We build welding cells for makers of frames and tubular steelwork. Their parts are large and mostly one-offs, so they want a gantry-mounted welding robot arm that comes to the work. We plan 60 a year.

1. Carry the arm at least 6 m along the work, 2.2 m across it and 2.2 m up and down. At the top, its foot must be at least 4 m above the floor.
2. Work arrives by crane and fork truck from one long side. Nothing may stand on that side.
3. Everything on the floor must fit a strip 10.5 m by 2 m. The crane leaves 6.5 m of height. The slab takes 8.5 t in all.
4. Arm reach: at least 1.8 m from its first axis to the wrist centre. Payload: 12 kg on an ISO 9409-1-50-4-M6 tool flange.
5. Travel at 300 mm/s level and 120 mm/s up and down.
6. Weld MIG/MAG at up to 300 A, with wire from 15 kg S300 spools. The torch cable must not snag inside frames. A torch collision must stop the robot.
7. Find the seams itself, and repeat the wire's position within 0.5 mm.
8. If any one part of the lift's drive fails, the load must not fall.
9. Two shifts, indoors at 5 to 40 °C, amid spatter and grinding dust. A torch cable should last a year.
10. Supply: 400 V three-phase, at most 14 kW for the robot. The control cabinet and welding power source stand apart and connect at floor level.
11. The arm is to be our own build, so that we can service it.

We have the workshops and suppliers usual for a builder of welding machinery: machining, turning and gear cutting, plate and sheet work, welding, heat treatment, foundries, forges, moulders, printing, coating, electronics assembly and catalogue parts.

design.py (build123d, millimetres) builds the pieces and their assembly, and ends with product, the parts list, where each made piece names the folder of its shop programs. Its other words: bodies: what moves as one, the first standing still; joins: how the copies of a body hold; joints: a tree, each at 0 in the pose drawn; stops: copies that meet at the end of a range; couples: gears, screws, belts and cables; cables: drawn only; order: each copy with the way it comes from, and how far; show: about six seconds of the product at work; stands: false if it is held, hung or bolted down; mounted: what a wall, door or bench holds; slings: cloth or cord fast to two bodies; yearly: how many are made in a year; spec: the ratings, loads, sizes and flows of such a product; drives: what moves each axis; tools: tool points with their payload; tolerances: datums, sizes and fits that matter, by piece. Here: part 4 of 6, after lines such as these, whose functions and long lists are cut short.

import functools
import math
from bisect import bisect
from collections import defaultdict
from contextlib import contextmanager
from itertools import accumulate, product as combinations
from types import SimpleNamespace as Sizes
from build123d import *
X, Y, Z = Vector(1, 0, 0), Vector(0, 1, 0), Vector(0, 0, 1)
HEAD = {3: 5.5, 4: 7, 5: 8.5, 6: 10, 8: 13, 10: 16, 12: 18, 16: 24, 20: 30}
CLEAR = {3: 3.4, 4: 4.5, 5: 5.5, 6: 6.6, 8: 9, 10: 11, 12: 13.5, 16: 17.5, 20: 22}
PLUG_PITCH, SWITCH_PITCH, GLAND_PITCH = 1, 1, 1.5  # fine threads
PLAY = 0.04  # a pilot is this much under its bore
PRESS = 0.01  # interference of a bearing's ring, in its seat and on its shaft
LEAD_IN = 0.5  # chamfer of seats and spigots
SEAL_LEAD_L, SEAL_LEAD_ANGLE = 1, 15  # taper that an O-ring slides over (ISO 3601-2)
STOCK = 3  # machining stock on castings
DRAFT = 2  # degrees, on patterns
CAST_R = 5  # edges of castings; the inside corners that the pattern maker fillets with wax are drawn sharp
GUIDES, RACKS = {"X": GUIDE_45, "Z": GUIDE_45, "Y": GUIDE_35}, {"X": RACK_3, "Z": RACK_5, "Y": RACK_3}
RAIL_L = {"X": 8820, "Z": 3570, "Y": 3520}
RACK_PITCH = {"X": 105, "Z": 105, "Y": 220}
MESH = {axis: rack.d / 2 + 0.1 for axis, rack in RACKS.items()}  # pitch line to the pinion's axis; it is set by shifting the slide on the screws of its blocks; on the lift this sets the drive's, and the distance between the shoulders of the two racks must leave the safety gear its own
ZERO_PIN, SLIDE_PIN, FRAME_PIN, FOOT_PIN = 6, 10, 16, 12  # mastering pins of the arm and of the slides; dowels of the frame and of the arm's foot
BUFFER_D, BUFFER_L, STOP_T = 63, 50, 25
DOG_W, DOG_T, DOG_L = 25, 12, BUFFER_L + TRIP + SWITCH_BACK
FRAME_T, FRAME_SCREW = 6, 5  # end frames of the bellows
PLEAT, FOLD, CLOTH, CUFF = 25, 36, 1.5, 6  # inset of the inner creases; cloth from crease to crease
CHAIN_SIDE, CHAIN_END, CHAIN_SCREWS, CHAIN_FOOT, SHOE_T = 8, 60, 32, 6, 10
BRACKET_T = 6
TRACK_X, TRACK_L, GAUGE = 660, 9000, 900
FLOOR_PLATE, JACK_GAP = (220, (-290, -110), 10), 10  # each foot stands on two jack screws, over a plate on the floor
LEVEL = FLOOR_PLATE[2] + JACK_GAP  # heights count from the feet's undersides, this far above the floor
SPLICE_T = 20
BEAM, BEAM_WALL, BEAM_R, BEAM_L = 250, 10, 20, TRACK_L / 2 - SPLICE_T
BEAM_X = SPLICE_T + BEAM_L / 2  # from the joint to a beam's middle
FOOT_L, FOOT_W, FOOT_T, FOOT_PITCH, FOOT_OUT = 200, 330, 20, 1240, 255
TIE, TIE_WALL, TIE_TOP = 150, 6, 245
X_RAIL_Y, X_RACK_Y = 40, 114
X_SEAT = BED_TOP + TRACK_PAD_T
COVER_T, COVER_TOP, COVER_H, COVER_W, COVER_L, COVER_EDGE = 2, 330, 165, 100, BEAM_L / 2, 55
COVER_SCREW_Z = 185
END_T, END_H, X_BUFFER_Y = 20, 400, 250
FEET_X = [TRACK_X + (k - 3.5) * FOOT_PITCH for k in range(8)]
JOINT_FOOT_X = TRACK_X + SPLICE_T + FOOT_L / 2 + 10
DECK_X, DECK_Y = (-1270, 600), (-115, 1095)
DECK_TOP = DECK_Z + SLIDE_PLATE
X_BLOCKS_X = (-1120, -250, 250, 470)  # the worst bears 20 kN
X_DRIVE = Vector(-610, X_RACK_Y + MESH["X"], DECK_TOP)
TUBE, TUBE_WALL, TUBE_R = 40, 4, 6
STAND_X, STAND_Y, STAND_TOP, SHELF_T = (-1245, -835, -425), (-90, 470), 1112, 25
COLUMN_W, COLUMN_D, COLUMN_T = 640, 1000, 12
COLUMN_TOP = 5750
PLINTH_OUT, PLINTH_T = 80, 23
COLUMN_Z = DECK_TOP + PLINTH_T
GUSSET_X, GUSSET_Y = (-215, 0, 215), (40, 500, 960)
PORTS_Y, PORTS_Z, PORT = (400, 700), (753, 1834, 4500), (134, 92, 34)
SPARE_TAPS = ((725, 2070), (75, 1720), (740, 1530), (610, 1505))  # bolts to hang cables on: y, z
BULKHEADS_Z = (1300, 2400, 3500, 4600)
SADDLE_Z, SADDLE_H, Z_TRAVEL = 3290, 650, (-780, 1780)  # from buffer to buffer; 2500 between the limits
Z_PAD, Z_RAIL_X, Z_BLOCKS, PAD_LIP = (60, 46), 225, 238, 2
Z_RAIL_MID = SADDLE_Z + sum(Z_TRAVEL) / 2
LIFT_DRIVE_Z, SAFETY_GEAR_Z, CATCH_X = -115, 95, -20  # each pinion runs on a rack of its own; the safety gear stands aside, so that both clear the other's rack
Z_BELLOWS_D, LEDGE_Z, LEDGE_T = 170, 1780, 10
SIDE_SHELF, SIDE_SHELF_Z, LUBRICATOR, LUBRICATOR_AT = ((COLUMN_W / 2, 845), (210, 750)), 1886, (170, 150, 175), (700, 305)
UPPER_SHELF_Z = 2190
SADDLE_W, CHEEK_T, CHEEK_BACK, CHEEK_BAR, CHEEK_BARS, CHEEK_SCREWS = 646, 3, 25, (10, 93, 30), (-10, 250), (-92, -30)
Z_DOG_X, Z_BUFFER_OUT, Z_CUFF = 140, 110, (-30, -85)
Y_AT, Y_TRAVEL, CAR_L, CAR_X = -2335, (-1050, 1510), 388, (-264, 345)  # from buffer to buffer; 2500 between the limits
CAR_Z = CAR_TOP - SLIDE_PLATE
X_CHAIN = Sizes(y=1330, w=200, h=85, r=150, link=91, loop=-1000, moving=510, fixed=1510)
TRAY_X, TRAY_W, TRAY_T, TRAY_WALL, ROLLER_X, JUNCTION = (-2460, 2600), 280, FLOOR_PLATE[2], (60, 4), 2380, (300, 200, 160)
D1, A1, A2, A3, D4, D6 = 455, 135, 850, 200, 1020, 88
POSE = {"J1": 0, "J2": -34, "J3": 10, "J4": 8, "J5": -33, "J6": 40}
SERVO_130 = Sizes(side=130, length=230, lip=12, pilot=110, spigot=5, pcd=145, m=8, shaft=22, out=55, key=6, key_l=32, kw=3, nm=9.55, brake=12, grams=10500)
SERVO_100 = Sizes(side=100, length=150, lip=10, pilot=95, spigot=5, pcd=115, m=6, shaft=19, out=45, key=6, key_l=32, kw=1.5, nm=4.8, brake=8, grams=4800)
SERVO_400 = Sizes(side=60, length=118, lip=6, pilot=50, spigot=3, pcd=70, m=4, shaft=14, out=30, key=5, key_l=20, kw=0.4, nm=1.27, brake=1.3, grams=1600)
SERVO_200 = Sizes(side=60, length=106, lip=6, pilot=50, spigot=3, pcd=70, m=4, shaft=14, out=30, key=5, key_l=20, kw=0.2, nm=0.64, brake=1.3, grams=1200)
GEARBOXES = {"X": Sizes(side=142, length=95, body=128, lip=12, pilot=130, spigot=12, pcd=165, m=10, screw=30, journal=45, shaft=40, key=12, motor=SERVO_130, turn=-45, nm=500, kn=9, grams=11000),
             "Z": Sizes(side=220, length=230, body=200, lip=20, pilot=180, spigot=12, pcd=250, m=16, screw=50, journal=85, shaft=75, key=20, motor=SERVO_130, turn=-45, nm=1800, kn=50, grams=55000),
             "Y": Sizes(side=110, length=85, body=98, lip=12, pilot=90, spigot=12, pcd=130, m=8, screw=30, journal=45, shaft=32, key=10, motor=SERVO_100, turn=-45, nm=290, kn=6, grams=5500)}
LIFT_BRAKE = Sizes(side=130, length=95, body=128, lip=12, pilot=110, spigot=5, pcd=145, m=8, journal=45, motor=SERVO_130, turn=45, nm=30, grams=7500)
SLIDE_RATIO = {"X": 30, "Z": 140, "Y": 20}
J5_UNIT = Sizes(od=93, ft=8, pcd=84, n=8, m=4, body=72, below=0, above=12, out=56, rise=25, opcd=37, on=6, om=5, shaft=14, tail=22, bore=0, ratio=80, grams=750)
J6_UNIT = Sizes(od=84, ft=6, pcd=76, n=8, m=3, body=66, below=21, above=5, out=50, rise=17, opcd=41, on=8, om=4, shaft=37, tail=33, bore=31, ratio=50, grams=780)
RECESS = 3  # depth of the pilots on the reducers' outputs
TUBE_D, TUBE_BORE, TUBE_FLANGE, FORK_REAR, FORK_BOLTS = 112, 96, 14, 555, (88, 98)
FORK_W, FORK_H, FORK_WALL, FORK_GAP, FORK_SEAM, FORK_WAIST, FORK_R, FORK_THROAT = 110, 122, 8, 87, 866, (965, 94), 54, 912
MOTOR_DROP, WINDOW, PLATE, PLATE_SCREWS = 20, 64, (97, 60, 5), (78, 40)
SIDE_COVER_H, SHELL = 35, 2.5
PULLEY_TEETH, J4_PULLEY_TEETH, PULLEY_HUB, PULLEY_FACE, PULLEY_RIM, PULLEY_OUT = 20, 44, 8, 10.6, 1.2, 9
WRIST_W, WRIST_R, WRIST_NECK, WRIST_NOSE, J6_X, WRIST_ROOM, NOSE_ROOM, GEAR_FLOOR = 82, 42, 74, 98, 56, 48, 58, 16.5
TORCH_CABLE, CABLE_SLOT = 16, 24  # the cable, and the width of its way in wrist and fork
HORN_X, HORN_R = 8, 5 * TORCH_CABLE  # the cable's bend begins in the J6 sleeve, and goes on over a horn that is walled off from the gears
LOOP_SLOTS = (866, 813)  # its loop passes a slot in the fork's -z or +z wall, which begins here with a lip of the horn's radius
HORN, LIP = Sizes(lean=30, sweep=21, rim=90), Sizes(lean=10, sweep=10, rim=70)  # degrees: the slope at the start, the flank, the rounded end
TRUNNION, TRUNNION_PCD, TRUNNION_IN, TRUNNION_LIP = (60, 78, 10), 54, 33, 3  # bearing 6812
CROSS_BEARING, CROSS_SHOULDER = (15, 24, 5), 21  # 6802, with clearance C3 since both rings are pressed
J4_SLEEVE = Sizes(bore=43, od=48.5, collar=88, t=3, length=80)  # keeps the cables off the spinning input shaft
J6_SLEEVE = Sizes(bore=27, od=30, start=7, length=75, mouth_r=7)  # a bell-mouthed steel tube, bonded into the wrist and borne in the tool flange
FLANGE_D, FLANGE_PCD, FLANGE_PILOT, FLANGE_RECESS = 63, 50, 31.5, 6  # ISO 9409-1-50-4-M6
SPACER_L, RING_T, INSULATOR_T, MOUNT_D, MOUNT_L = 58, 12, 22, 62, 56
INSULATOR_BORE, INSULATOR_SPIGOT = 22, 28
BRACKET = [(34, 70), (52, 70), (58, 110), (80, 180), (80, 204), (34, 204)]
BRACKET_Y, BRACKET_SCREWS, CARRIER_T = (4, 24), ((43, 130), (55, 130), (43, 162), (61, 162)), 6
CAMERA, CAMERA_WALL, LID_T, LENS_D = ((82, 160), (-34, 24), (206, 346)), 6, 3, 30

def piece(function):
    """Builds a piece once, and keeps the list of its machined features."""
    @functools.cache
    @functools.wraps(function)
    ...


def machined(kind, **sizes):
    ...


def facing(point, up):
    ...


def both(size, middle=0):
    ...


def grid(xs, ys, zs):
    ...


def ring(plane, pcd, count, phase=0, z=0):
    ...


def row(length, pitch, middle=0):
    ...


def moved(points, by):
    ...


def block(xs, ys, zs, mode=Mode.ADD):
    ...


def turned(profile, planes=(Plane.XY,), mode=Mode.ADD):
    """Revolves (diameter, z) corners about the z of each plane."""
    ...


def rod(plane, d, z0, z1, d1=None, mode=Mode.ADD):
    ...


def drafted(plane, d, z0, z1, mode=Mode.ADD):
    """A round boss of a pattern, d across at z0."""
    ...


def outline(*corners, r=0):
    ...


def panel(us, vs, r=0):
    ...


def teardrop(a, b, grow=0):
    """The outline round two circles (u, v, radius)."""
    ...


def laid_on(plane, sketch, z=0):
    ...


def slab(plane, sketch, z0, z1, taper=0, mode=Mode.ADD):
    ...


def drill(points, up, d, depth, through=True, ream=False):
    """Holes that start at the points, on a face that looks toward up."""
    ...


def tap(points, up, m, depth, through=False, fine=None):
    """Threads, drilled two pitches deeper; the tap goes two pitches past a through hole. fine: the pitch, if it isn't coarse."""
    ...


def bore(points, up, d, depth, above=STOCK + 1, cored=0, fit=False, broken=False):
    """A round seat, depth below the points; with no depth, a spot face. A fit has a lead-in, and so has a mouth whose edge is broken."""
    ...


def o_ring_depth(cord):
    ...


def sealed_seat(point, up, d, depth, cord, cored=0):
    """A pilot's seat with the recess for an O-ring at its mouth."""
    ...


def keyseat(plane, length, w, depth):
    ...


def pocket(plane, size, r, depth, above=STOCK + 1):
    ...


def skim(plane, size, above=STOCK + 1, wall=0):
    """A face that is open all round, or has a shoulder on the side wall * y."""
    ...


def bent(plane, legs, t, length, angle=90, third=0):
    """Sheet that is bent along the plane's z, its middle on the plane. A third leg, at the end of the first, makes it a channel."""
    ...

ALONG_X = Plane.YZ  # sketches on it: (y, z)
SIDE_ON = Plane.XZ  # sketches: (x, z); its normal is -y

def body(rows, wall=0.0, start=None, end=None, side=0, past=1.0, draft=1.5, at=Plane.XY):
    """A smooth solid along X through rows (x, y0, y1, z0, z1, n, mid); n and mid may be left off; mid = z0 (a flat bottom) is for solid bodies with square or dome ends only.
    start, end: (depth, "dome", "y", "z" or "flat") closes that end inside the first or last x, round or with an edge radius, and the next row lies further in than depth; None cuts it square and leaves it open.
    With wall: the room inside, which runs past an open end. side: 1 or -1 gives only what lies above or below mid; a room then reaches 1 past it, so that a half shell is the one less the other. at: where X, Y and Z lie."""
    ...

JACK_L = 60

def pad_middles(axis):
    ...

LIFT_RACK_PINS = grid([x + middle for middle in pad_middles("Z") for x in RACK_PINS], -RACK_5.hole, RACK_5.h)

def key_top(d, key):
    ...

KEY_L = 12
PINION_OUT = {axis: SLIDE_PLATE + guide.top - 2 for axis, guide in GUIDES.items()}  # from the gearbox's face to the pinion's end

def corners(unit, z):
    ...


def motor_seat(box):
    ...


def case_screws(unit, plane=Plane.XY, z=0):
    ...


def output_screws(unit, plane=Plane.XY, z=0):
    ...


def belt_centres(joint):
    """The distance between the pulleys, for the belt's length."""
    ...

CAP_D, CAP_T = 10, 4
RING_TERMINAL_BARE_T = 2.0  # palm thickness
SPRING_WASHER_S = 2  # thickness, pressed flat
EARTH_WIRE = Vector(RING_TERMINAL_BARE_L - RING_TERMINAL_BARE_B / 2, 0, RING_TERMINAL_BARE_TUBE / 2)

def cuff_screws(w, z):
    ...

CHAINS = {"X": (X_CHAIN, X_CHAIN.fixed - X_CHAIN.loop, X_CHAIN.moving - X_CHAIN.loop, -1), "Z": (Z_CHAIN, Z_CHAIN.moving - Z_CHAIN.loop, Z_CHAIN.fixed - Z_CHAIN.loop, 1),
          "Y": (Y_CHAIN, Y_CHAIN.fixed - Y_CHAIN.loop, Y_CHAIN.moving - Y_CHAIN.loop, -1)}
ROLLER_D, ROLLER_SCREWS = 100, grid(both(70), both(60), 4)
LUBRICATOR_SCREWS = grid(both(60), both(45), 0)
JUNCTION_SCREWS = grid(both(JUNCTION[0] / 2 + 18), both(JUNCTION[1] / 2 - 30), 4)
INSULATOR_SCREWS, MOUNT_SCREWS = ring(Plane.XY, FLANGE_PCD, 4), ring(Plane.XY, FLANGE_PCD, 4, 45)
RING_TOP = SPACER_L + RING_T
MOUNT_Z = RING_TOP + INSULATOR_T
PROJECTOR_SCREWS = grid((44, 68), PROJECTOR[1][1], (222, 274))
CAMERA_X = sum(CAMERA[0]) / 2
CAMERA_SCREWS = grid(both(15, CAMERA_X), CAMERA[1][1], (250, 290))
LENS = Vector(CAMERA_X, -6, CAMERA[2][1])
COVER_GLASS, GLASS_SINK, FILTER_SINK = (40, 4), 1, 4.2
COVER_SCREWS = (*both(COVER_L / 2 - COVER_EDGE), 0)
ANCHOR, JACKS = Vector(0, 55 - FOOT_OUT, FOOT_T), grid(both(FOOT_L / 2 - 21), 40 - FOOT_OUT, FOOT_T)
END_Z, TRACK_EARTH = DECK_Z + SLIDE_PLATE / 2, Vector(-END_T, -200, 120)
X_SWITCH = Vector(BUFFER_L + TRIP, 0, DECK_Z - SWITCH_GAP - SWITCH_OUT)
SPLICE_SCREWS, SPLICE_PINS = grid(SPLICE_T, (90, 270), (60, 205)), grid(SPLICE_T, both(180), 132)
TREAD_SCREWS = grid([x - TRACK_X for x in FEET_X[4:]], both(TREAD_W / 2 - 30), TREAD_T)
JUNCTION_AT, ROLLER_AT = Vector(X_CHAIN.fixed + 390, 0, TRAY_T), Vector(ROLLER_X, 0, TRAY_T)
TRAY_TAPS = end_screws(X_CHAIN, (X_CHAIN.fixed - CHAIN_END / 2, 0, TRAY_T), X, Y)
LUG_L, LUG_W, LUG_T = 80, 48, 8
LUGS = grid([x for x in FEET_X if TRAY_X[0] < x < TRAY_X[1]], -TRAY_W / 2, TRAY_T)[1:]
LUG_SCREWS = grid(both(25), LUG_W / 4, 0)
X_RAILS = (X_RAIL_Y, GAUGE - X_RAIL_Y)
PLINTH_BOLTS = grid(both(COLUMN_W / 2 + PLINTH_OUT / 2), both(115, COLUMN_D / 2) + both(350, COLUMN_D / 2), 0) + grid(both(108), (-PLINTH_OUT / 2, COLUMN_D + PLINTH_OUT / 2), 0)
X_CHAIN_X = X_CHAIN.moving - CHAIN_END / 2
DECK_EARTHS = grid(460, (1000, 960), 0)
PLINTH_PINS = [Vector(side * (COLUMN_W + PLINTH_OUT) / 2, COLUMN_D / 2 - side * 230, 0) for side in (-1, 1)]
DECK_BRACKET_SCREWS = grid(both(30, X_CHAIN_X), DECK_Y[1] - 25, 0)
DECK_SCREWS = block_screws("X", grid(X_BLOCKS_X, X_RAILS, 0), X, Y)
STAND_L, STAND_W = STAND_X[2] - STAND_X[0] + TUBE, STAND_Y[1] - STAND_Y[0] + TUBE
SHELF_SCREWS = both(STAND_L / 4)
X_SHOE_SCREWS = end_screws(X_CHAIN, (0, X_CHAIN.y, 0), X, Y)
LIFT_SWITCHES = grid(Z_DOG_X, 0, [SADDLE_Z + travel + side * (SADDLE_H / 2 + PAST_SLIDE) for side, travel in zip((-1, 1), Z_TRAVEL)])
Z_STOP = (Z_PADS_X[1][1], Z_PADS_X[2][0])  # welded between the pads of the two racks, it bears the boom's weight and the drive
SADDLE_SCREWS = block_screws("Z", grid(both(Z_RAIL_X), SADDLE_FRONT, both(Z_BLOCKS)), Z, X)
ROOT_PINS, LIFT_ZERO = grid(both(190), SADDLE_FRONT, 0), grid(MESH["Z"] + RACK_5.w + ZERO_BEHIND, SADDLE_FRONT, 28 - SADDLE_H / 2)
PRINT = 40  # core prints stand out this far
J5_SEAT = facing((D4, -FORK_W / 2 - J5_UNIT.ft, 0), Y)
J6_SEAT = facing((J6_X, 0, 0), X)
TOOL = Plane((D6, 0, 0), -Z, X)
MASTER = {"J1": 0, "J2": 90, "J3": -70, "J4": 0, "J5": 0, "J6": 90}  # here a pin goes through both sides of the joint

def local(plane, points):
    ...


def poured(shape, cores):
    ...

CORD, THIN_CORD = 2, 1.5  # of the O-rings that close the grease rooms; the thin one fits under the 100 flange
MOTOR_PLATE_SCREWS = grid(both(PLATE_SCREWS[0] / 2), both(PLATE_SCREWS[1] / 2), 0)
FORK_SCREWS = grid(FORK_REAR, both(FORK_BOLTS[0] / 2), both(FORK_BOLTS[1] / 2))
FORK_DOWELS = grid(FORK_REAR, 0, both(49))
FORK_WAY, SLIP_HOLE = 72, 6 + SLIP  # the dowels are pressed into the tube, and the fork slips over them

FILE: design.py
@piece
def make_forearm_sleeve():
    s = J4_SLEEVE
    with BuildPart() as sleeve:  # z = 0 under its collar, which lies shut in
        turned([(s.bore, -s.length), (s.od, -s.length), (s.od, 0), (s.collar, 0), (s.collar, s.t), (s.bore + 2, s.t), (s.bore, s.t - 1)])
    return sleeve.part


@piece
def make_wrist_sleeve():
    s = J6_SLEEVE
    end = s.od - 2 * SEAL_LEAD_L * math.tan(math.radians(SEAL_LEAD_ANGLE))
    lean = math.radians(HORN.lean)
    mouth, flare = s.bore / 2 + s.mouth_r * (1 - math.cos(lean)), s.mouth_r * math.sin(lean)
    with BuildPart() as sleeve:  # both ends have the O-ring's lead-in and the cable's bell mouth, so it goes in either way round
        with BuildSketch(Plane.XZ):
            with BuildLine():
                Polyline((mouth, 0), (end / 2, 0), (s.od / 2, SEAL_LEAD_L), (s.od / 2, s.length - SEAL_LEAD_L), (end / 2, s.length), (mouth, s.length))
                RadiusArc((s.bore / 2, s.length - flare), (mouth, s.length), s.mouth_r)
                Line((s.bore / 2, s.length - flare), (s.bore / 2, flare))
                RadiusArc((mouth, 0), (s.bore / 2, flare), s.mouth_r)
            make_face()
        revolve(axis=Axis.Z)
    return sleeve.part


def wrist_motor(joint):
    """On the side wall, its shaft outward and its socket toward the elbow, away from the torch cable's loop."""
    side = -1 if joint == "J5" else 1
    run = math.sqrt(belt_centres(joint) ** 2 - MOTOR_DROP ** 2)
    return Plane((D4 - run, side * FORK_W / 2, -MOTOR_DROP), X, Y * side)


WRIST_MOTORS = {joint: wrist_motor(joint) for joint in ("J5", "J6")}
SIDE_SCREWS = [(x, z) for x in (FORK_REAR + 32, FORK_SEAM - 13) for z in both(45)]
CHEEK_COVER_SCREWS = [(x, z) for x, h in ((FORK_SEAM + 15, 44), (FORK_WAIST[0] - 14, 34)) for z in both(h)]


FORK_FIN, FORK_TAPS = ((715, -55), (806, -55), (826, -110)), grid((846, 866, 884), 6 - FORK_W / 2, -FORK_H / 2)  # a fin and threads to dress cables on
J5_ZERO_R = 47
CURTAIN_T, CURTAIN_WAYS = 4, ((0, 3, TORCH_CABLE), (28, 20, 6))  # its holes: y, z, diameter
CURTAIN_X = min(LOOP_SLOTS) - CURTAIN_T - 1


def fork_outline(inset=0, start=FORK_REAR - STOCK):
    h, r = FORK_H / 2 - inset, FORK_R - inset
    waist = Vector(FORK_WAIST[0], FORK_WAIST[1] / 2 - inset)
    with BuildSketch() as sketch:
        add(outline((start, h), (FORK_SEAM + 20, h), (waist.X, waist.Y), (D4, r - 1), (D4, 1 - r), (waist.X, -waist.Y), (FORK_SEAM + 20, -h), (start, -h)))
        with Locations((D4, 0)):
            Circle(r)
    return sketch.sketch


def horn_room(horn, start, far):
    """The room over a horn, from the axis out to the corner far. Its flank leaves start toward that corner, and curves away from the axis."""
    ahead = math.copysign(1, far[0] - start[0])
    turn = ahead * math.copysign(1, far[1])
    with BuildSketch() as room:
        with BuildLine():
            flank = JernArc(start, (X * ahead).rotate(Axis.Z, turn * horn.lean), HORN_R, turn * horn.sweep)
            end = JernArc(flank @ 1, flank % 1, CAST_R, turn * horn.rim) @ 1
            Polyline(end, (end.X, far[1]), far, (far[0], 0), (start[0], 0), start)
        make_face()
    return room.sketch


@functools.cache
def fork_body():
    with BuildPart() as shape:
        for y in both(FORK_W / 2 + STOCK):
            loft([laid_on(SIDE_ON, fork_outline(-1)), laid_on(SIDE_ON, fork_outline(0.6, FORK_REAR - STOCK + 1), y)], ruled=True)
            slab(SIDE_ON, outline(*FORK_FIN, r=2), 0, math.copysign(4, y), DRAFT)
    return shape.part


@functools.cache
def fork_cores():
    inner, h = FORK_W / 2 - FORK_WALL - 2, FORK_H / 2 - FORK_WALL
    with BuildSketch() as slots:
        for side, x in zip((-1, 1), LOOP_SLOTS):
            add(horn_room(LIP, (x, side * h), (FORK_THROAT + 30, side * (FORK_H / 2 + 15))))
    with BuildPart() as core:
        room = outline((FORK_REAR + 20, h), (FORK_SEAM + 18, h), (FORK_THROAT + 30, h - 11), (FORK_THROAT + 30, 11 - h), (FORK_SEAM + 18, -h), (FORK_REAR + 20, -h), r=6)
        slab(SIDE_ON, room, -inner + 2, inner - 2)
        rod(ALONG_X, FORK_WAY, FORK_REAR - PRINT, FORK_REAR + 30)
        slab(Plane.XY, panel((FORK_THROAT, D4 + FORK_R + PRINT), both(FORK_GAP / 2), 26), -FORK_H / 2 - 20, FORK_H / 2 + 20)
        for y in both(CABLE_SLOT / 2):
            slab(SIDE_ON, slots.sketch, 0, y, DRAFT)
        for motor in WRIST_MOTORS.values():
            for y in both(FORK_W / 2 + 25):
                slab(SIDE_ON, panel(both(WINDOW / 2 + 2.5, motor.origin.X), both(WINDOW / 2 + 2, 1 - MOTOR_DROP), 4), 0, y, 1)
    return [core.part]

@piece
def make_forearm_fork():
    far = Vector(D4, FORK_W / 2, 0)
    with BuildPart() as fork:
        poured(fork_body(), fork_cores())
        for side, joint in ((-1, "J5"), (1, "J6")):
            wall = Y * side
            skim(facing(((FORK_REAR + D4 + FORK_R) / 2, side * FORK_W / 2, 0), wall), (D4 + FORK_R - FORK_REAR + 10, FORK_H + 4))
            tap(local(WRIST_MOTORS[joint], MOTOR_PLATE_SCREWS), wall, 4, 12, True)
            tap([Vector(x, side * FORK_W / 2, z) for x, z in SIDE_SCREWS + CHEEK_COVER_SCREWS], wall, 4, 8)
        bore([J5_SEAT.offset(J5_UNIT.ft).origin], -Y, J5_UNIT.body, 13, 1, 0, True)
        tap(case_screws(J5_UNIT, J5_SEAT, J5_UNIT.ft), -Y, 4, 12, True)
        bore([far], Y, TRUNNION[1] - PRESS, TRUNNION[2], 1, 0, True)
        bore([far - Y * TRUNNION[2]], Y, TRUNNION[1] - 6, 3, 1)
        skim(facing(X * FORK_REAR, -X), (FORK_W + 8, FORK_H + 4), 6)
        tap(FORK_SCREWS, -X, 6, 13)
        drill(FORK_DOWELS, -X, SLIP_HOLE, 10, False, True)
        drill([far + X * J5_ZERO_R], Y, ZERO_PIN, (FORK_W - FORK_GAP) / 2, ream=True)
        tap(FORK_TAPS, -Z, 4, 7)
    return fork.part


@piece
def make_throat_curtain():
    h = FORK_H - 2 * FORK_WALL
    with BuildPart() as curtain:  # keeps spatter from the motors and belts; the torch cable slides in its slit
        with BuildSketch(ALONG_X):
            Rectangle(FORK_W - 2 * FORK_WALL - 8, h)
            with Locations((0, h / 4)):
                SlotOverall(h - 20, 3, 90, mode=Mode.SUBTRACT)
            for y, z, d in CURTAIN_WAYS:
                with Locations((y, z)):
                    Circle(d / 2 + 0.5, mode=Mode.SUBTRACT)
        extrude(amount=CURTAIN_T)
    return curtain.part


def cover_posts(spots, height):
    turned([(0, 0), (12, 0), (12, height - 1), (0, height - 1)], [facing((*p, 0), Z) for p in spots])
    turned([(0, 0), (CLEAR[4], 0), (CLEAR[4], 5), (8, 5), (8, height + 9), (0, height + 9)], [facing((*p, 0), Z) for p in spots], Mode.SUBTRACT)


def side_cover_body(inset, past):
    """Rises from the fork's side in three slopes."""
    x0, x1, h = FORK_REAR + 1 + inset, FORK_SEAM - 0.3 + past, FORK_H / 2 - inset
    steps = ((0, 0, -past), (2, 1.5, SIDE_COVER_H - 9), (5, 4, SIDE_COVER_H - 3 - inset / 2), (12, 10, SIDE_COVER_H - inset))
    return Solid.make_loft([laid_on(Plane.XY, panel((x0 + back, x1), both(h - side)), z).outer_wire() for back, side, z in steps], ruled=True)


@piece
def make_belt_cover():
    with BuildPart() as cover:  # z = 0 on the fork's side
        add(side_cover_body(0, 0))
        add(side_cover_body(SHELL, 1), mode=Mode.SUBTRACT)
        cover_posts(SIDE_SCREWS, SIDE_COVER_H)
    return cover.part


def cheek_cover_body(inset, past):
    h, waist, (x, _) = FORK_H / 2 - inset, FORK_WAIST[1] / 2 - inset, FORK_WAIST
    steps = ((0, -past), (1.5, SIDE_COVER_H - 9), (4, SIDE_COVER_H - 3 - inset / 2), (10, SIDE_COVER_H - inset))
    plan = lambda s: outline((FORK_SEAM + 0.3 - past, h - s), (FORK_SEAM + 20, h - s), (x, waist - s), (D4, waist - s), (D4, s - waist), (x, s - waist), (FORK_SEAM + 20, s - h), (FORK_SEAM + 0.3 - past, s - h))
    with BuildPart() as shape:
        add(Solid.make_loft([laid_on(Plane.XY, plan(s), z).outer_wire() for s, z in steps], ruled=True))
        d, top = 2 * (FORK_R - inset), SIDE_COVER_H + 2 - inset
        turned([(0, -past), (d, -past), (d - 2, top - 4), (d - 10, top), (0, top)], [facing(X * D4, Z)])
    return shape.part


@piece
def make_wrist_cover():
    with BuildPart() as cover:  # z = 0 on the fork's side
        add(cheek_cover_body(0, 0))
        add(cheek_cover_body(SHELL, 1), mode=Mode.SUBTRACT)
        cover_posts(CHEEK_COVER_SCREWS, SIDE_COVER_H - 1)
    return cover.part


# The wrist's origin is where J4, J5 and J6 meet
J5_OUT = facing((0, J5_SEAT.origin.Y, 0), Y)
CROSS = facing(Vector(), Y)
WRIST_FLOOR = J5_OUT.origin.Y + J5_UNIT.rise + 10


@functools.cache
def wrist_body_shape():
    with BuildPart() as shape:
        turned([(0, 0), (WRIST_NECK, 0), (WRIST_NECK + 4, 38), (WRIST_NOSE, 43), (WRIST_NOSE, J6_X + STOCK), (0, J6_X + STOCK)], [ALONG_X])
        for side in (-1, 1):
            block((0, 70), (side * (WRIST_W / 2 + STOCK), side * 60), both(60), Mode.SUBTRACT)
            drafted(CROSS, 2 * WRIST_R, 0, side * (WRIST_W / 2 + STOCK))
    return shape.part


WRIST_PLUGS = grid(27, 0, both(WRIST_NECK / 2))
WRIST_CAPS = [p for p in output_screws(J5_UNIT, J5_OUT, GEAR_FLOOR - WRIST_FLOOR + 10) if p.X < HORN_X]  # close the four screw ways that cross the horn
J6_ZERO, J6_ZERO_SCREWS, J6_ZERO_X, ZERO_LUG = facing((J6_X - 7, 0, 3 - WRIST_NOSE / 2), -Z), grid(0, both(6), 0), D6 - 9, (22, 5)


@functools.cache
def wrist_cores():
    with BuildPart() as cross:
        turned([(0, GEAR_FLOOR + STOCK), (WRIST_ROOM - 6, GEAR_FLOOR + STOCK), (WRIST_ROOM - 6, 44), (WRIST_ROOM - 8, 70), (0, 70)], [CROSS])
    with BuildPart() as nose:
        rod(ALONG_X, NOSE_ROOM - 6, WRIST_ROOM / 2 + 1, J6_X + PRINT + 10)
    with BuildSketch() as flare:
        for side in (-1, 1):
            add(horn_room(HORN, (HORN_X, side * J6_SLEEVE.od / 2), (-WRIST_R - PRINT, side * (WRIST_R + PRINT / 2))))
    with BuildPart() as horn:
        for y in both(CABLE_SLOT / 2):
            slab(SIDE_ON, flare.sketch, 0, y, DRAFT)
    return [cross.part, nose.part, horn.part]


@piece
def make_wrist_body():
    near, far, seat = -Y * WRIST_W / 2, Y * WRIST_W / 2, J6_UNIT.below + 1
    with BuildPart() as wrist:  # its two bores make one closed grease room for the mitre gears
        poured(wrist_body_shape(), wrist_cores())
        skim(facing(near + X * 9, -Y), (108, 2 * WRIST_R + 4))
        bore([near], -Y, J5_UNIT.out, RECESS, 1, 0, True)
        drill(output_screws(J5_UNIT, J5_OUT), -Y, CLEAR[5], 11)
        skim(facing(far + X * 9, Y), (108, 2 * WRIST_R + 4))
        bore([far], Y, WRIST_ROOM, WRIST_W / 2 - GEAR_FLOOR, 1, 0, True)
        bore(output_screws(J5_UNIT, J5_OUT, GEAR_FLOOR - WRIST_FLOOR + 10), Y, CAP_D, GEAR_FLOOR - WRIST_FLOOR, 1)
        tap(ring(CROSS, TRUNNION_PCD, 6, 30, WRIST_W / 2), Y, 3, 9)
        drill([far + X * J5_ZERO_R], Y, ZERO_PIN, 5, False, True)
        skim(J6_SEAT, (WRIST_W + 8, WRIST_NOSE + 2), 7)
        sealed_seat(J6_SEAT.origin, X, J6_UNIT.body, seat, THIN_CORD)
        bore([X * (J6_X - seat)], X, NOSE_ROOM, J6_X - seat - GEAR_FLOOR, 1)
        tap(case_screws(J6_UNIT, J6_SEAT), X, 3, 8)
        bore([X * GEAR_FLOOR], X, J6_SLEEVE.od + 0.05, GEAR_FLOOR - J6_SLEEVE.start, 1, 0, True)
        skim(J6_ZERO, (18, 40))
        tap(local(J6_ZERO, J6_ZERO_SCREWS), -Z, 4, 9)
        for point in WRIST_PLUGS:
            up = Z * math.copysign(1, point.Z)
            bore([point], up, 16, 0)
            tap([point], up, 10, (WRIST_NECK - NOSE_ROOM) / 2 + 1, True, PLUG_PITCH)
    return wrist.part


@piece
def make_zero_lug():
    (w, t), reach = ZERO_LUG, J6_ZERO_X - J6_ZERO.origin.X
    with BuildPart() as lug:  # leads the mastering pin into the tool flange's rim
        slab(Plane.XY, panel((-6, reach + 7), both(w / 2), 4), 0, t)
        drill(moved(J6_ZERO_SCREWS, Z * t), Z, CLEAR[4], t)
        drill(grid(reach, 0, t), Z, ZERO_PIN, t, ream=True)
    return lug.part


TRUNNION_OUT = FORK_W / 2 + TRUNNION_LIP
TRUNNION_GROOVE = Sizes(d=WRIST_ROOM - 2 * o_ring_depth(THIN_CORD), z=TRUNNION_IN + 3, w=2)


@piece
def make_trunnion():
    seat, width, journal = CROSS_BEARING[1] - PRESS, CROSS_BEARING[2], TRUNNION[0] + PRESS
    with BuildPart() as trunnion:  # carries the wrist in the far cheek, and the J6 cross shaft inside
        turned([(seat, TRUNNION_IN), (WRIST_ROOM - PLAY - 1, TRUNNION_IN), (WRIST_ROOM - PLAY, TRUNNION_IN + LEAD_IN), (WRIST_ROOM - PLAY, WRIST_W / 2), (journal - 1, WRIST_W / 2), (journal, WRIST_W / 2 + LEAD_IN),
                (journal, FORK_W / 2), (journal + 5, FORK_W / 2), (journal + 5, TRUNNION_OUT), (seat, TRUNNION_OUT), (seat, TRUNNION_OUT - width), (CROSS_SHOULDER, TRUNNION_OUT - width),
                (CROSS_SHOULDER, TRUNNION_IN + width), (seat, TRUNNION_IN + width)])
        g = TRUNNION_GROOVE
        machined("groove", up=Z)
        turned([(g.d, g.z), (WRIST_ROOM, g.z), (WRIST_ROOM, g.z + g.w), (g.d, g.z + g.w)], mode=Mode.SUBTRACT)
        drill(ring(Plane.XY, TRUNNION_PCD, 6, 30, TRUNNION_OUT), Z, CLEAR[3], TRUNNION_OUT - WRIST_W / 2)
    return trunnion.part


CROSS_END = FORK_W / 2 + SERVO_200.out
CROSS_KEYS = {d: Plane((key_top(d, SERVO_200.key) - SERVO_200.key, 0, z), Z, X) for d, z in ((SERVO_200.shaft, CROSS_END - 10), (CROSS_BEARING[0], TRUNNION_IN - 1 - KEY_L / 2))}  # pulley and gear


@piece
def make_cross_shaft():
    d, end = CROSS_BEARING[0] + PRESS, SERVO_200.shaft - 0.02
    with BuildPart() as shaft:
        turned([(0, 18), (d - 1, 18), (d, 18.5), (d, TRUNNION_OUT), (d + 3, TRUNNION_OUT), (d + 3, FORK_W / 2 + PULLEY_OUT), (end, FORK_W / 2 + PULLEY_OUT), (end, CROSS_END - 0.5), (end - 1, CROSS_END), (0, CROSS_END)])
        for seat, key in CROSS_KEYS.items():
            depth = seat / 2 - key.origin.X
            keyseat(key.offset(depth), KEY_L, SERVO_200.key, depth)
    return shaft.part


# The tool's pieces: z along J6 from the flange's face, x toward the camera
FLANGE_T = D6 - J6_X - J6_UNIT.rise
FLANGE_TAPS = ring(Plane.XY, FLANGE_PCD, 4, 45)
FLANGE_PIN = Vector(FLANGE_PCD / 2, 0, 0)
FLANGE_SCREWS = ring(Plane.XY, J6_UNIT.opcd, J6_UNIT.on, 180 / J6_UNIT.on)
TORCH_WAY, SLEEVE_SEAT, SLEEVE_GLAND = INSULATOR_SPIGOT, J6_SLEEVE.od + 0.1, (J6_SLEEVE.od + 2.5, 2)  # the flange turns on the sleeve, sealed by an O-ring


@piece
def make_tool_flange():
    back, (gland, deep) = -FLANGE_T - RECESS, SLEEVE_GLAND
    with BuildPart() as flange:
        turned([(SLEEVE_SEAT, deep - FLANGE_T), (gland, deep - FLANGE_T), (gland, -FLANGE_T), (J6_UNIT.out, -FLANGE_T), (J6_UNIT.out, back + LEAD_IN), (J6_UNIT.out + 1, back), (FLANGE_D, back), (FLANGE_D, -LEAD_IN),
                (FLANGE_D - 1, 0), (FLANGE_PILOT + 1, 0), (FLANGE_PILOT, -LEAD_IN), (FLANGE_PILOT, -FLANGE_RECESS), (SLEEVE_SEAT, -FLANGE_RECESS)])
        bore(FLANGE_SCREWS, Z, 7.5, 5, 1)
        drill(moved(FLANGE_SCREWS, -Z * 5), Z, CLEAR[4], FLANGE_T - 5)
        tap(FLANGE_TAPS, Z, 6, 10)
        drill([FLANGE_PIN], Z, 6, 8, False, True)
        out = X.rotate(Axis.Z, -MASTER["J6"])
        drill([out * FLANGE_D / 2 + Z * (J6_ZERO_X - D6)], out, ZERO_PIN, 5, False, True)
    return flange.part


SPACER_FOOT = 12


@piece
def make_torch_spacer():
    spigot, end, mouth = FLANGE_PILOT - 0.1, 1 - FLANGE_RECESS, TORCH_WAY + 2 * LEAD_IN
    with BuildPart() as spacer:
        turned([(mouth, end), (spigot - 1, end), (spigot, end + LEAD_IN), (spigot, 0), (FLANGE_D, 0), (FLANGE_D, SPACER_L), (mouth, SPACER_L), (TORCH_WAY, SPACER_L - LEAD_IN), (TORCH_WAY, end + LEAD_IN)])
        bore(moved(FLANGE_TAPS, Z * SPACER_L), Z, 17, SPACER_L - SPACER_FOOT, 1)
        drill(moved(FLANGE_TAPS, Z * SPACER_FOOT), Z, CLEAR[6], SPACER_FOOT)
        tap(moved(INSULATOR_SCREWS, Z * SPACER_L), Z, 5, 13)
        drill([FLANGE_PIN], -Z, 6, 8, False, True)
    return spacer.part


INSULATOR_SINK = 10


@piece
def make_torch_insulator():
    spigot, end = INSULATOR_SPIGOT - 0.1, SPACER_L - RECESS
    with BuildPart() as disc:  # each side has screws of its own, so that no metal joins the torch to the robot
        turned([(INSULATOR_BORE, end), (spigot - 1, end), (spigot, end + LEAD_IN), (spigot, RING_TOP), (FLANGE_D, RING_TOP), (FLANGE_D, MOUNT_Z), (INSULATOR_BORE, MOUNT_Z)])
        bore(moved(INSULATOR_SCREWS, Z * MOUNT_Z), Z, 9, INSULATOR_SINK, 1)
        drill(moved(INSULATOR_SCREWS, Z * (MOUNT_Z - INSULATOR_SINK)), Z, CLEAR[5], INSULATOR_T - INSULATOR_SINK)
        tap(moved(MOUNT_SCREWS, Z * MOUNT_Z), Z, 5, 15)
    return disc.part


RING_SCREWS, RING_EYE, DRESS_D = grid((39, 47), sum(BRACKET_Y) / 2, RING_TOP), Vector(28, 36), 16  # the eye holds the sleeve of the camera's lead


@piece
def make_camera_ring():
    with BuildPart() as collar:
        with BuildSketch(Plane.XY.offset(SPACER_L)):
            Circle(FLANGE_D / 2)
            add(panel((0, BRACKET[1][0] + 2), (-6, BRACKET_Y[1] + 1), 4))
            add(teardrop((0, 0, DRESS_D), (RING_EYE.X, RING_EYE.Y, DRESS_D)))
            with Locations(RING_EYE):
                Circle(DRESS_D / 2 + 0.5, mode=Mode.SUBTRACT)
            Circle(INSULATOR_SPIGOT / 2 + 0.1, mode=Mode.SUBTRACT)
        extrude(amount=RING_T)
        drill(moved(INSULATOR_SCREWS, Z * RING_TOP), Z, CLEAR[5], RING_T)
        drill(RING_SCREWS, Z, CLEAR[4], RING_T)
    return collar.part


@piece
def make_camera_bracket():
    with BuildPart() as bracket:
        slab(SIDE_ON, outline(*BRACKET), -BRACKET_Y[1], -BRACKET_Y[0])
        drill([Vector(x, BRACKET_Y[0], z) for x, z in BRACKET_SCREWS], -Y, CLEAR[5], BRACKET_Y[1] - BRACKET_Y[0])
        tap(RING_SCREWS, -Z, 4, 10)
    return bracket.part


@piece
def make_camera_carrier():
    back = BRACKET_Y[1] + CARRIER_T
    with BuildPart() as carrier:
        slab(SIDE_ON, outline((35, 120), (62, 120), (80, 200), (CAMERA[0][1] - 14, 236), (CAMERA[0][1] - 14, 302), (35, 288), r=5), -back, -BRACKET_Y[1])
        tap([Vector(x, back, z) for x, z in BRACKET_SCREWS], Y, 5, CARRIER_T, True)
        drill(moved(PROJECTOR_SCREWS + CAMERA_SCREWS, Y * CARRIER_T), Y, CLEAR[4], CARRIER_T)
    return carrier.part


LID_SCREWS = grid(both(34, CAMERA_X), CAMERA[1][0], both(65, sum(CAMERA[2]) / 2))
GLANDS = grid(both(12, CAMERA_X), LENS.Y, CAMERA[2][0])  # the projector's lead, and the camera's


@piece
def make_camera_case():
    xs, ys, zs = CAMERA
    with BuildPart() as case:
        block(xs, ys, zs)
        pocket(facing((CAMERA_X, ys[0], sum(zs) / 2), -Y), (xs[1] - xs[0] - 2 * CAMERA_WALL, zs[1] - zs[0] - 2 * CAMERA_WALL), 12, ys[1] - ys[0] - CAMERA_WALL, 1)
        tap(LID_SCREWS, -Y, 3, 9)
        drill(moved(CAMERA_SCREWS, -Y * CAMERA_WALL), -Y, CLEAR[4], CAMERA_WALL)
        ledge = GLASS_SINK + o_ring_depth(THIN_CORD)
        bore([LENS], Z, COVER_GLASS[0] + 0.5, ledge, 1)
        bore([LENS - Z * ledge], Z, LENS_D + 4, FILTER_SINK - ledge, 1)
        bore([LENS - Z * FILTER_SINK], Z, LENS_D, CAMERA_WALL - 3, 1)
        tap(GLANDS, -Z, 12, CAMERA_WALL, True, GLAND_PITCH)
    return case.part


@piece
def make_camera_lid():
    with BuildPart() as lid:
        with BuildSketch(SIDE_ON):
            add(panel(CAMERA[0], CAMERA[2], 2))
            with Locations(*[(p.X, p.Z) for p in LID_SCREWS]):
                Circle(CLEAR[3] / 2, mode=Mode.SUBTRACT)
        extrude(amount=LID_T)
    return lid.part


SHIELD_T = 1.5


@piece
def make_spatter_shield():
    xs, ys, zs = CAMERA
    corner = Vector(CAMERA_X, ys[0] - LID_T - SHIELD_T, zs[1] + COVER_GLASS[1] - GLASS_SINK + SHIELD_T)
    with BuildPart() as shield:  # from the lid, round the face that looks at the arc
        bent(Plane(corner, Y, -X), (ys[1] - corner.Y, corner.Z - sum(zs) / 2), SHIELD_T, xs[1] - xs[0])
        drill([Vector(p.X, corner.Y, p.Z) for p in LID_SCREWS[1::2]], -Y, CLEAR[3], SHIELD_T)
        drill(grid(LENS.X, LENS.Y, corner.Z), Z, LENS_D + 2, SHIELD_T)
    return shield.part


# ======== Where each copy stands, what it moves with, and the order of assembly
PLACES, BODIES, JOINS, ORDER = defaultdict(list), defaultdict(list), [], []
_steps = [ORDER]


class Link:
    """A frame on one of the moving bodies."""

    def __init__(self, frame, body):
        self.frame, self.body = frame, body

    def at(self, place, body=None):
        return Link(self.frame * (place.location if isinstance(place, Plane) else place), body or self.body)

    def point(self, *p):
        return list((self.frame * Location(Vector(*p))).position)

    def way(self, direction):
        return [round(v, 6) for v in Vector(self.point(direction)) - self.frame.position]

    def copy(self, name, place=Location(), body=None):
        PLACES[name].append(self.at(place).frame)
        BODIES[body or self.body].append(f"{name}-{len(PLACES[name])}")
        return f"{name}-{len(PLACES[name])}"

    def step(self, copies, way, travel, then=None):
        """then: a second move, on the way out."""
        moves = {"path": [self.way(way * travel), self.way(then)]} if then else {"from": self.way(way), "travel": travel}
        _steps[-1].append({"put": list(copies), **moves})

    def put(self, name, place=Location(), way=Z, travel=300, body=None, weld=()):
        """One copy, or a list of them that don't touch."""
        copies = [self.copy(name, p, body) for p in (place if isinstance(place, list) else [place])]
        self.step(copies, way, travel)
        JOINS.extend([copy, other, "weld"] for copy in copies for other in weld)  # MAG fillet welds
        return copies if isinstance(place, list) else copies[0]

    def screw(self, m, length, points, up, grip=0, lift=5, then=None):
        """Cap screws whose heads bear grip above the points."""
        self.step([self.copy(f"Cap screw M{m}x{length}", facing(p + up * grip, up)) for p in points], up, length + lift, then)

    def screw_from_sides(self, m, length, points, up, grip, across, lift=5):
        """Where something stands over them, they are brought in from both sides."""
        for side in (-1, 1):
            self.screw(m, length, [p for p in points if p.dot(across) * side > 0], up, grip, lift, across * side)

    def set_screw(self, m, length, point, up, shaft):
        self.put(f"Set screw M{m}x{length}", facing(point + up * (shaft / 2 + length - point.dot(up)), up), up, 15)

    def dowel(self, d, length, points, up, deep, into):
        """Pressed in, deep below the points."""
        JOINS.extend([pin, into, "press"] for pin in self.put(f"Dowel {d}x{length}", [facing(p - up * deep, up) for p in points], up, length + 10))

    @contextmanager
    def group(self, name, way, travel):
        """What is built on a bench first."""
        _steps.append([])
        yield
        steps = _steps.pop()
        _steps[-1].append({"group": name, "steps": steps})
        self.step([f"@{name}"], way, travel)

    def cable(self, point, direction):
        return [self.body, self.point(point), self.way(Vector(direction).normalized())]


def spots(points, turn=Location()):
    return [Location(p) * turn for p in points]


def copies(name, shape):
    return [shape.moved(place) for place in PLACES[name]]


HALF_TURN, ACROSS, UPRIGHT = Rot(0, 0, 180), Rot(0, 0, 90), Rot(0, -90, 0)
SITE = Pos(0, 0, LEVEL)
track, deck = Link(SITE, "track"), Link(SITE, "x carriage")
saddle = Link(SITE * Pos(0, 0, SADDLE_Z), "saddle")
car = Link(SITE * Pos(0, Y_AT, CAR_Z), "y carriage")
base = car.at(Rot(0, 180, 0) * ACROSS)
turret = base.at(Rot(0, 0, POSE["J1"] - 90), "turret")
shoulder = turret.at(Pos(A1, 0, D1) * Rot(0, POSE["J2"], 0), "upper arm")
upper_arm = shoulder.at(Plane(Vector(), Z, -Y))
elbow = shoulder.at(Pos(0, 0, A2) * Rot(0, POSE["J3"], 0), "elbow")
forearm = elbow.at(Pos(0, 0, A3) * Rot(POSE["J4"], 0, 0), "forearm")
wrist = forearm.at(Pos(D4, 0, 0) * Rot(0, POSE["J5"], 0), "wrist")
j6 = wrist.at(Rot(POSE["J6"], 0, 0), "tool")
tool = j6.at(TOOL)
cable_end = tool.at(Location(), "rotary joint")
JOINTS, COUPLES, DRIVES, STOPS, MOTORS = [], [], [], [], {}


def spindle(link, name):
    """A shaft that turns about the z of its frame."""
    JOINTS.append({"name": name, "type": "hinge", "on": link.body, "moves": name, "at": link.point(0, 0, 0), "axis": link.way(Z)})


def fit_servo(link, joint, size, bolt=True, keyway=None):
    """keyway: the frame of the hub that the shaft's key is turned to."""
    servo = SERVOS[size]
    MOTORS[joint] = Sizes(link=link, servo=servo, by=[link.copy(f"Servo {size} stator"), link.copy(f"Servo {size} rotor", body=f"{joint} rotor")])
    if keyway:
        turn_key(f"Servo {size} rotor", keyway)
    link.step(MOTORS[joint].by, -Z, 150)
    spindle(link, f"{joint} rotor")
    if bolt:
        bolt_servo(link, servo)


def turn_key(name, hub):
    """Turns the last copy about its axis until its key or keyway lies along the x of the hub's frame."""
    shaft = Plane(PLACES[name][-1])
    PLACES[name][-1] = Plane(shaft.origin, Plane(hub.frame).x_dir, shaft.z_dir).location


def bolt_servo(link, servo):
    link.screw(servo.m, {8: 25, 6: 20, 4: 10}[servo.m], corners(servo, 0), -Z, servo.lip)


SERVOS = {"3 kW": SERVO_130, "1500 W": SERVO_100, "400 W": SERVO_400, "200 W": SERVO_200}


def fit_rack(fixed, axis, seat):
    r, rack = RACKS[axis], fixed.at(seat)
    rack.put(f"{axis} rack", travel=100)
    rack.screw(r.m, r.screw, grid(row(RAIL_L[axis], RACK_PITCH[axis]), -r.hole, r.h - r.sink), Z)


def fit_guides(fixed, moving, axis, seats, rack_seat, blocks):
    """Two rails with their blocks, and the rack; each is pushed against its shoulder."""
    g, length = GUIDES[axis], RAIL_L[axis]
    fit_rack(fixed, axis, rack_seat)
    for seat in seats:
        rail = fixed.at(seat)
        runners = [rail.copy(f"{axis} guide block", Pos(x, 0, 0), moving) for x in blocks]
        rail.step([rail.copy(f"{axis} rail"), *runners], Z, 100)
        clear, holes = g.length / 2 + HEAD[g.m], row(length, g.pitch)
        covered = [x for x in holes if blocks[0] - clear < x < blocks[-1] + clear]
        rail.screw(g.m, g.screw, grid([x for x in holes if x not in covered], 0, g.h - g.sink), Z)
        rail.screw(g.m, g.screw, grid(covered, 0, g.h - g.sink), Z)
        _steps[-1][-1]["aside"] = {name: rail.way(X * (blocks[-1] - blocks[0] + 2 * clear)) for name in runners}


def fit_pinion(link, axis, body, side=1):
    """side: -1 if it runs on the second rack, which faces the first."""
    rack, end = RACKS[axis], link.at(Pos(0, 0, PINION_OUT[axis]), body)
    pinion = link.put(f"{axis} pinion", travel=rack.length + 10, body=body)
    end.put("Lift end washer" if axis == "Z" else "End washer", travel=20)
    end.screw(rack.end, 2 * rack.end, [Vector()], Z, rack.washer[2])
    spindle(link, body)
    COUPLES.append({"follows": body, "drive": axis, "ratio": side * 360 / (math.pi * rack.d), "between": [pinion, f"{axis} rack-{1 if side > 0 else 2}"], "unit": True})


def fit_slide_drive(link, axis, size):
    """Servo, planetary gearbox and pinion."""
    box = GEARBOXES[axis]
    with link.group(f"{axis} gearbox", -Z, 200):
        parts = [link.copy(f"{axis} gearbox case"), link.copy(f"{axis} gearbox input", Rot(0, 0, box.turn), f"{axis} rotor"), link.copy(f"{axis} gearbox output", body=f"{axis} pinion")]
        link.step(parts, Z, 100)
        fit_pinion(link, axis, f"{axis} pinion")
    link.screw(box.m, box.screw, corners(box, 0), -Z, box.lip)
    hub = seat = link.at(motor_seat(box))
    if axis == "Z":
        seat.step([seat.copy("Lift brake case"), seat.copy("Lift brake shaft", body="Z rotor")], -Z, 150)
        bolt_servo(seat, LIFT_BRAKE)
        seat = seat.at(motor_seat(LIFT_BRAKE))
    fit_servo(seat, axis, size, keyway=hub)
    COUPLES.append({"follows": f"{axis} rotor", "drive": f"{axis} pinion", "ratio": SLIDE_RATIO[axis], "between": parts[1:], "unit": True})


def fit_stop(link, axis, at, meets, buffers):
    names = link.put("Slide buffer", spots(buffers), travel=40)
    STOPS.append({"joint": axis, "at": at, "between": [names[0], meets]})


def fit_end_frame(link, name, side, dog_x):
    """With its trip dog, which points along side * z."""
    with link.group(f"{name.lower()} {len(PLACES[name]) + 1}", -Y, 300):
        frame = link.put(name)
        link.put("Trip dog", Pos(dog_x, 0, FRAME_T if side > 0 else -DOG_L), Z * side, 50, weld=[frame])


EARTHS = defaultdict(list)


def fit_earth(link, point, up, toward, length=16):
    """A lug with a screw and a lock washer of its own, on a masked spot."""
    lug = link.at(Plane(point, toward, up))
    lug.put("Earth lug", travel=30)
    lug.put("Spring lock washer", Pos(0, 0, RING_TERMINAL_BARE_T), travel=20)
    lug.screw(8, length, [Vector()], Z, RING_TERMINAL_BARE_T + SPRING_WASHER_S)
    EARTHS[link.body].append([lug.cable(EARTH_WIRE, -X)])


def fit_bellows(link, name, w, length, body, grips):
    """grips: the thickness and the body of the plate at each end."""
    cuff = "Lift cuff" if w == COLUMN_W else "Boom cuff"
    with link.group(name.lower(), -Y, 300):
        cloth = link.put(name, body=body)
        for z, up, (_, end) in zip((0, length - CUFF), (-Z, Z), grips):
            JOINS.append([cloth, link.put(cuff, Pos(0, 0, z), up, 30, end), "glue"])
    for z, up, (grip, end) in zip((0, length), (-Z, Z), grips):
        link.at(Location(), end).screw_from_sides(FRAME_SCREW, 12 if grip < 10 else 16, cuff_screws(w, z), up, grip, X * 200, 2)

def fit_chain(link, axis, moving, way):
    """link: at the middle of its bend."""
    c, lower, upper, fixed = CHAINS[axis]
    shoe = Pos((lower if fixed > 0 else upper) - CHAIN_END / 2, 0, -fixed * (c.r + c.h / 2 + SHOE_T)) * Rot(90 - 90 * fixed, 0, 0)
    link.step([link.copy(f"{axis} drag chain"), link.copy(f"{axis} chain shoe", shoe, moving)], way, 300)


def fit_pads(link, name, middles, on):
    """Butted end to end, along the link's x."""
    return [link.put(name, Pos(x, 0, 0), travel=100, weld=[on]) for x in middles]


# ---- Track: two welded sections, the second turned end for end
X_TRAVEL = (TRACK_X - TRACK_L / 2 + BUFFER_L - DECK_X[0], TRACK_X + TRACK_L / 2 - BUFFER_L - DECK_X[1])
SIDES = (track, track.at(Pos(2 * TRACK_X, GAUGE, 0) * HALF_TURN))
TRACK_END = Pos(TRACK_X + TRACK_L / 2, GAUGE / 2, 0) * HALF_TURN
SECTION_FEET = [Pos(x, y, 0) * turn for y, turn in ((0, Location()), (GAUGE, HALF_TURN)) for x in (JOINT_FOOT_X, *FEET_X[4:])]
SPLICE = Pos(TRACK_X, GAUGE / 2, 0)
FLOOR_PLATES = [plate for half in SIDES for plate in half.put("Floor plate", [foot * Pos(0, 0, -LEVEL) for foot in SECTION_FEET])]
FEET = []
for n, half in enumerate(SIDES):
    middle = TRACK_X + BEAM_X
    with half.group(f"track section {n + 1}", Z, 500):
        near = half.put("Track beam", Pos(middle, 0, FOOT_T + BEAM / 2))
        ties = half.put("Track tie", spots(grid(FEET_X[4:], GAUGE / 2, TIE_TOP - TIE / 2), ACROSS), weld=[near])
        far = half.put("Track beam", Pos(middle, GAUGE, FOOT_T + BEAM / 2) * HALF_TURN, Y, weld=ties)
        half.put("Splice plate", SPLICE, -X, 50, weld=[near, far])
        fit_pads(half.at(Pos(TRACK_X, 0, X_SEAT)), "Track pad", pad_middles("X")[2:], near)
        fit_pads(half.at(Pos(TRACK_X, GAUGE, X_SEAT) * HALF_TURN), "Track pad", pad_middles("X")[:2], far)
        for place in SECTION_FEET:
            foot, beam = half.at(place), far if place.position.Y else near
            FEET.append((foot, foot.put("Track foot", way=-Z, travel=50, weld=[beam])))
            foot.put("Foot rib", spots(grid(both(FOOT_L / 4), -BEAM / 2, FOOT_T)), -Y, 150, weld=[beam, FEET[-1][1]])
        end = half.at(TRACK_END)
        end.put("Switch tongue", weld=[end.put("Track end", way=-X, travel=50, weld=[near, far])])
track.at(SPLICE).dowel(FRAME_PIN, 40, SPLICE_PINS, X, 2 * SPLICE_T, "Splice plate-1")
for side in SIDES:
    side.at(SPLICE).screw(16, 40, SPLICE_SCREWS, X, then=Z * 400)
for name, points in (("Jack nut", JACKS), ("Jack screw", moved(JACKS, Z * (JACK_L - JACK_GAP - FOOT_T))), ("Anchor bolt", [ANCHOR])):
    track.step([foot.copy(name, Location(p)) for foot, _ in FEET for p in points], Z, 80)
for side in SIDES:
    tread = side.at(SPLICE * Pos(0, 0, TIE_TOP))
    tread.put("Tread plate")
    tread.screw(6, 10, TREAD_SCREWS, Z)
fit_guides(track, deck.body, "X", [Pos(TRACK_X, y, X_SEAT) for y in X_RAILS], Pos(TRACK_X, X_RACK_Y, X_SEAT), [x - TRACK_X for x in X_BLOCKS_X])
for side, at in zip(SIDES, X_TRAVEL[::-1]):
    end = side.at(facing((TRACK_X + TRACK_L / 2, GAUGE / 2, END_Z), -X))
    fit_stop(end, "X", at, "Deck-1", grid(both(GAUGE / 2 - X_BUFFER_Y), 0, 0))
    side.at(TRACK_END).put("Limit switch", Location(X_SWITCH), travel=50)
    fit_earth(side.at(TRACK_END), TRACK_EARTH, -X, -Z)
    for beam_x, x in combinations(both(BEAM_X, TRACK_X), both(COVER_L / 2)):
        cover = side.at(Pos(beam_x + x, -BEAM / 2, 0))
        cover.put("Rail cover", way=-Y)
        cover.screw(6, 12, grid(COVER_SCREWS, 0, COVER_SCREW_Z), -Y, COVER_T)
tray = track.at(Pos(0, X_CHAIN.y, -LEVEL))
for lug in LUGS:
    tray.put("Tray lug", Location(lug), Y, weld=[min(zip(FLOOR_PLATES, FEET), key=lambda pair: math.dist(pair[1][0].point(0, 0, 0), tray.point(lug)))[0]])
with tray.group("chain tray", Y, 300):
    plate = tray.put("Chain tray")
    tray.put("Tray wall", spots(grid(0, both(X_CHAIN.w / 2 + 6), TRAY_T)), weld=[plate])
tray.screw(6, 16, [lug + p for lug in LUGS for p in LUG_SCREWS], Z, LUG_T)
for name, at, screws in (("Junction box", JUNCTION_AT, JUNCTION_SCREWS), ("Support roller", ROLLER_AT, ROLLER_SCREWS)):
    tray.put(name, Location(at))
    tray.screw(6, 12, moved(screws, at), Z)

# ---- X carriage with the equipment rack
top = deck.at(Pos(0, 0, DECK_TOP))
with deck.group("carriage", Z, 300):
    plate = top.put("Deck")
    for y in STAND_Y:
        posts = deck.put("Stand post", spots(grid(STAND_X, y, (STAND_TOP - TUBE + DECK_TOP) / 2), UPRIGHT), weld=[plate])
        for k in range(2):
            deck.put("Stand sill", Pos(sum(STAND_X[k:k + 2]) / 2, y, DECK_TOP + TUBE / 2), travel=100, weld=posts[k:k + 2])
        deck.put("Stand rail", Pos(STAND_X[1], y, STAND_TOP - TUBE / 2), weld=posts)
    deck.put("Stand crossbar", spots(grid(STAND_X, sum(STAND_Y) / 2, STAND_TOP - TUBE / 2), ACROSS), weld=["Stand rail-1", "Stand rail-2"])
top.screw(12, 45, DECK_SCREWS, Z, -13)
fit_slide_drive(deck.at(Plane(X_DRIVE, Y, -Z)), "X", "3 kW")
x_chain = tray.at(Pos(X_CHAIN.loop, 0, TRAY_T + X_CHAIN.r + X_CHAIN.h / 2))
fit_chain(x_chain, "X", deck.body, Z)
tray.screw(6, 12, TRAY_TAPS, Z, CHAIN_FOOT)
top.put("X chain arm", Pos(X_CHAIN_X, 0, 0))
top.screw(8, 20, DECK_BRACKET_SCREWS, Z, BRACKET_T)
top.screw(6, 12, moved(X_SHOE_SCREWS, X * X_CHAIN_X), Z, BRACKET_T)

# ---- Column
LIFT_SEATS = [Plane((x, -Z_PAD[1], Z_RAIL_MID), Z, -Y) for x in (*both(Z_RAIL_X), MESH["Z"])]  # two rails and the drive's rack
LIFT_SEATS.append(Plane((CATCH_X - MESH["Z"], -Z_PAD[1], Z_RAIL_MID), -Z, -Y))  # the safety gear's rack
SADDLE_LOW, SADDLE_HIGH = both(SADDLE_H / 2 + FRAME_T, SADDLE_Z)
LIFT_STOPS = (Pos(sum(Z_STOP) / 2, 0, SADDLE_LOW + Z_TRAVEL[0] - BUFFER_L), Pos(sum(Z_STOP) / 2, 0, SADDLE_HIGH + Z_TRAVEL[1] + BUFFER_L) * Rot(0, 180, 0))
top.dowel(FRAME_PIN, 40, PLINTH_PINS, Z, 20, "Deck-1")
with deck.group("column", Z, 900):
    front = deck.put("Column face")
    left = deck.put("Column side", Pos(-COLUMN_W / 2, 0, 0), Y, weld=[front])
    right = deck.put("Column side", Pos(COLUMN_W / 2 - COLUMN_T, 0, 0), Y, weld=[front])
    deck.put("Column bulkhead", spots(grid(0, COLUMN_D / 2, BULKHEADS_Z)), Y, 1100, weld=[front, left, right])
    back = deck.put("Column face", Pos(0, COLUMN_D - COLUMN_T, 0), Y, weld=[left, right])
    plinth = top.put("Plinth", way=-Z, weld=[front, left, right, back])
    deck.put("Column cap", Pos(0, 0, COLUMN_TOP), weld=[front, left, right, back])
    for wall, points, angle in ((front, grid(GUSSET_X, 0, COLUMN_Z), 0), (back, grid(GUSSET_X, COLUMN_D, COLUMN_Z), 180),
                                (left, grid(-COLUMN_W / 2, GUSSET_Y, COLUMN_Z), -90), (right, grid(COLUMN_W / 2, GUSSET_Y, COLUMN_Z), 90)):
        deck.put("Gusset", spots(points, Rot(0, 0, angle)), (-Y).rotate(Axis.Z, angle), 100, weld=[wall, plinth])
    pads = [fit_pads(deck.at(seat).at(turn), name, pad_middles("Z"), front) for seat, turn, name in zip(LIFT_SEATS, (Location(), HALF_TURN, Location(), Location()), ("Column pad", "Column pad", "Rack pad", "Rack pad"))]
    for place, *rack_pads in zip(LIFT_STOPS, pads[2], pads[3][::-1]):
        deck.put("Lift stop", place, -Y, 200, weld=[front, *rack_pads])
    deck.put("Ledge", Pos(0, 0, LEDGE_Z), -Y, 500, weld=[front])
    deck.put("Side shelf", spots(grid(0, 0, (SIDE_SHELF_Z, UPPER_SHELF_Z))), X, 100, weld=[right])
for outward in (X, -Y, -X, Y):
    bolts = [p for p in PLINTH_BOLTS if p.dot(outward) == max(q.dot(outward) for q in PLINTH_BOLTS)]
    top.screw(20, 60, bolts, Z, PLINTH_T, then=None if outward.dot(Y - X) > 0 else outward * 700)
for side, y, z in ((-1, PORTS_Y[0], PORTS_Z[0]), (1, PORTS_Y[1], PORTS_Z[0]), (1, PORTS_Y[1], PORTS_Z[1]), (1, PORTS_Y[0], PORTS_Z[2])):  # the ports that cables pass
    JOINS.append([deck.put("Port edging", facing((side * COLUMN_W / 2, y, z), X * side), X * side, 30), left if side < 0 else right, "glue"])
deck.screw(12, 55, [Vector(-COLUMN_W / 2, y, z) for y, z in SPARE_TAPS], -X, 36)
for point in DECK_EARTHS:
    fit_earth(top, point, Z, X)
pump = deck.at(Pos(*LUBRICATOR_AT, SIDE_SHELF_Z + LEDGE_T))
pump.put("Lubricator", way=X)  # its thin grease lines to the blocks and pinions are left out
pump.screw(6, 20, LUBRICATOR_SCREWS, -Z, LEDGE_T)
shelf = deck.at(Pos(STAND_X[1], sum(STAND_Y) / 2, STAND_TOP))
shelf.put("Shelf", travel=100)
shelf.screw(4, 30, grid(SHELF_SCREWS, both((STAND_W - TUBE) / 2), SHELF_T), Z)

# ---- Lift
fit_guides(deck, saddle.body, "Z", LIFT_SEATS[:2], LIFT_SEATS[2], both(Z_BLOCKS, SADDLE_Z - Z_RAIL_MID))
fit_rack(deck, "Z", LIFT_SEATS[3])
for seat, rack_pads in zip(LIFT_SEATS[2:], pads[2:]):
    for k, rack_pad in enumerate(rack_pads):
        deck.at(seat).dowel(FOOT_PIN, 70, LIFT_RACK_PINS[2 * k:2 * k + 2], Z, 70, rack_pad)
for k in range(2):
    fit_stop(deck.at(LIFT_STOPS[k]), "Z", Z_TRAVEL[k], f"Saddle frame-{k + 1}", grid(0, -Z_BUFFER_OUT, 0))
deck.put("Limit switch", [facing(p, -Y) for p in LIFT_SWITCHES], -Y, 50)
with saddle.group("saddle", -Y, 300):
    plate = saddle.put("Saddle")
    saddle.put("Cheek bar", spots(grid((-SADDLE_W / 2, SADDLE_W / 2 - CHEEK_BAR[0]), 0, CHEEK_BARS)), Y, 100, weld=[plate])
saddle.screw(12, 45, SADDLE_SCREWS, -Y, -13)
saddle.dowel(FRAME_PIN, 40, ROOT_PINS, -Y, 20, plate)
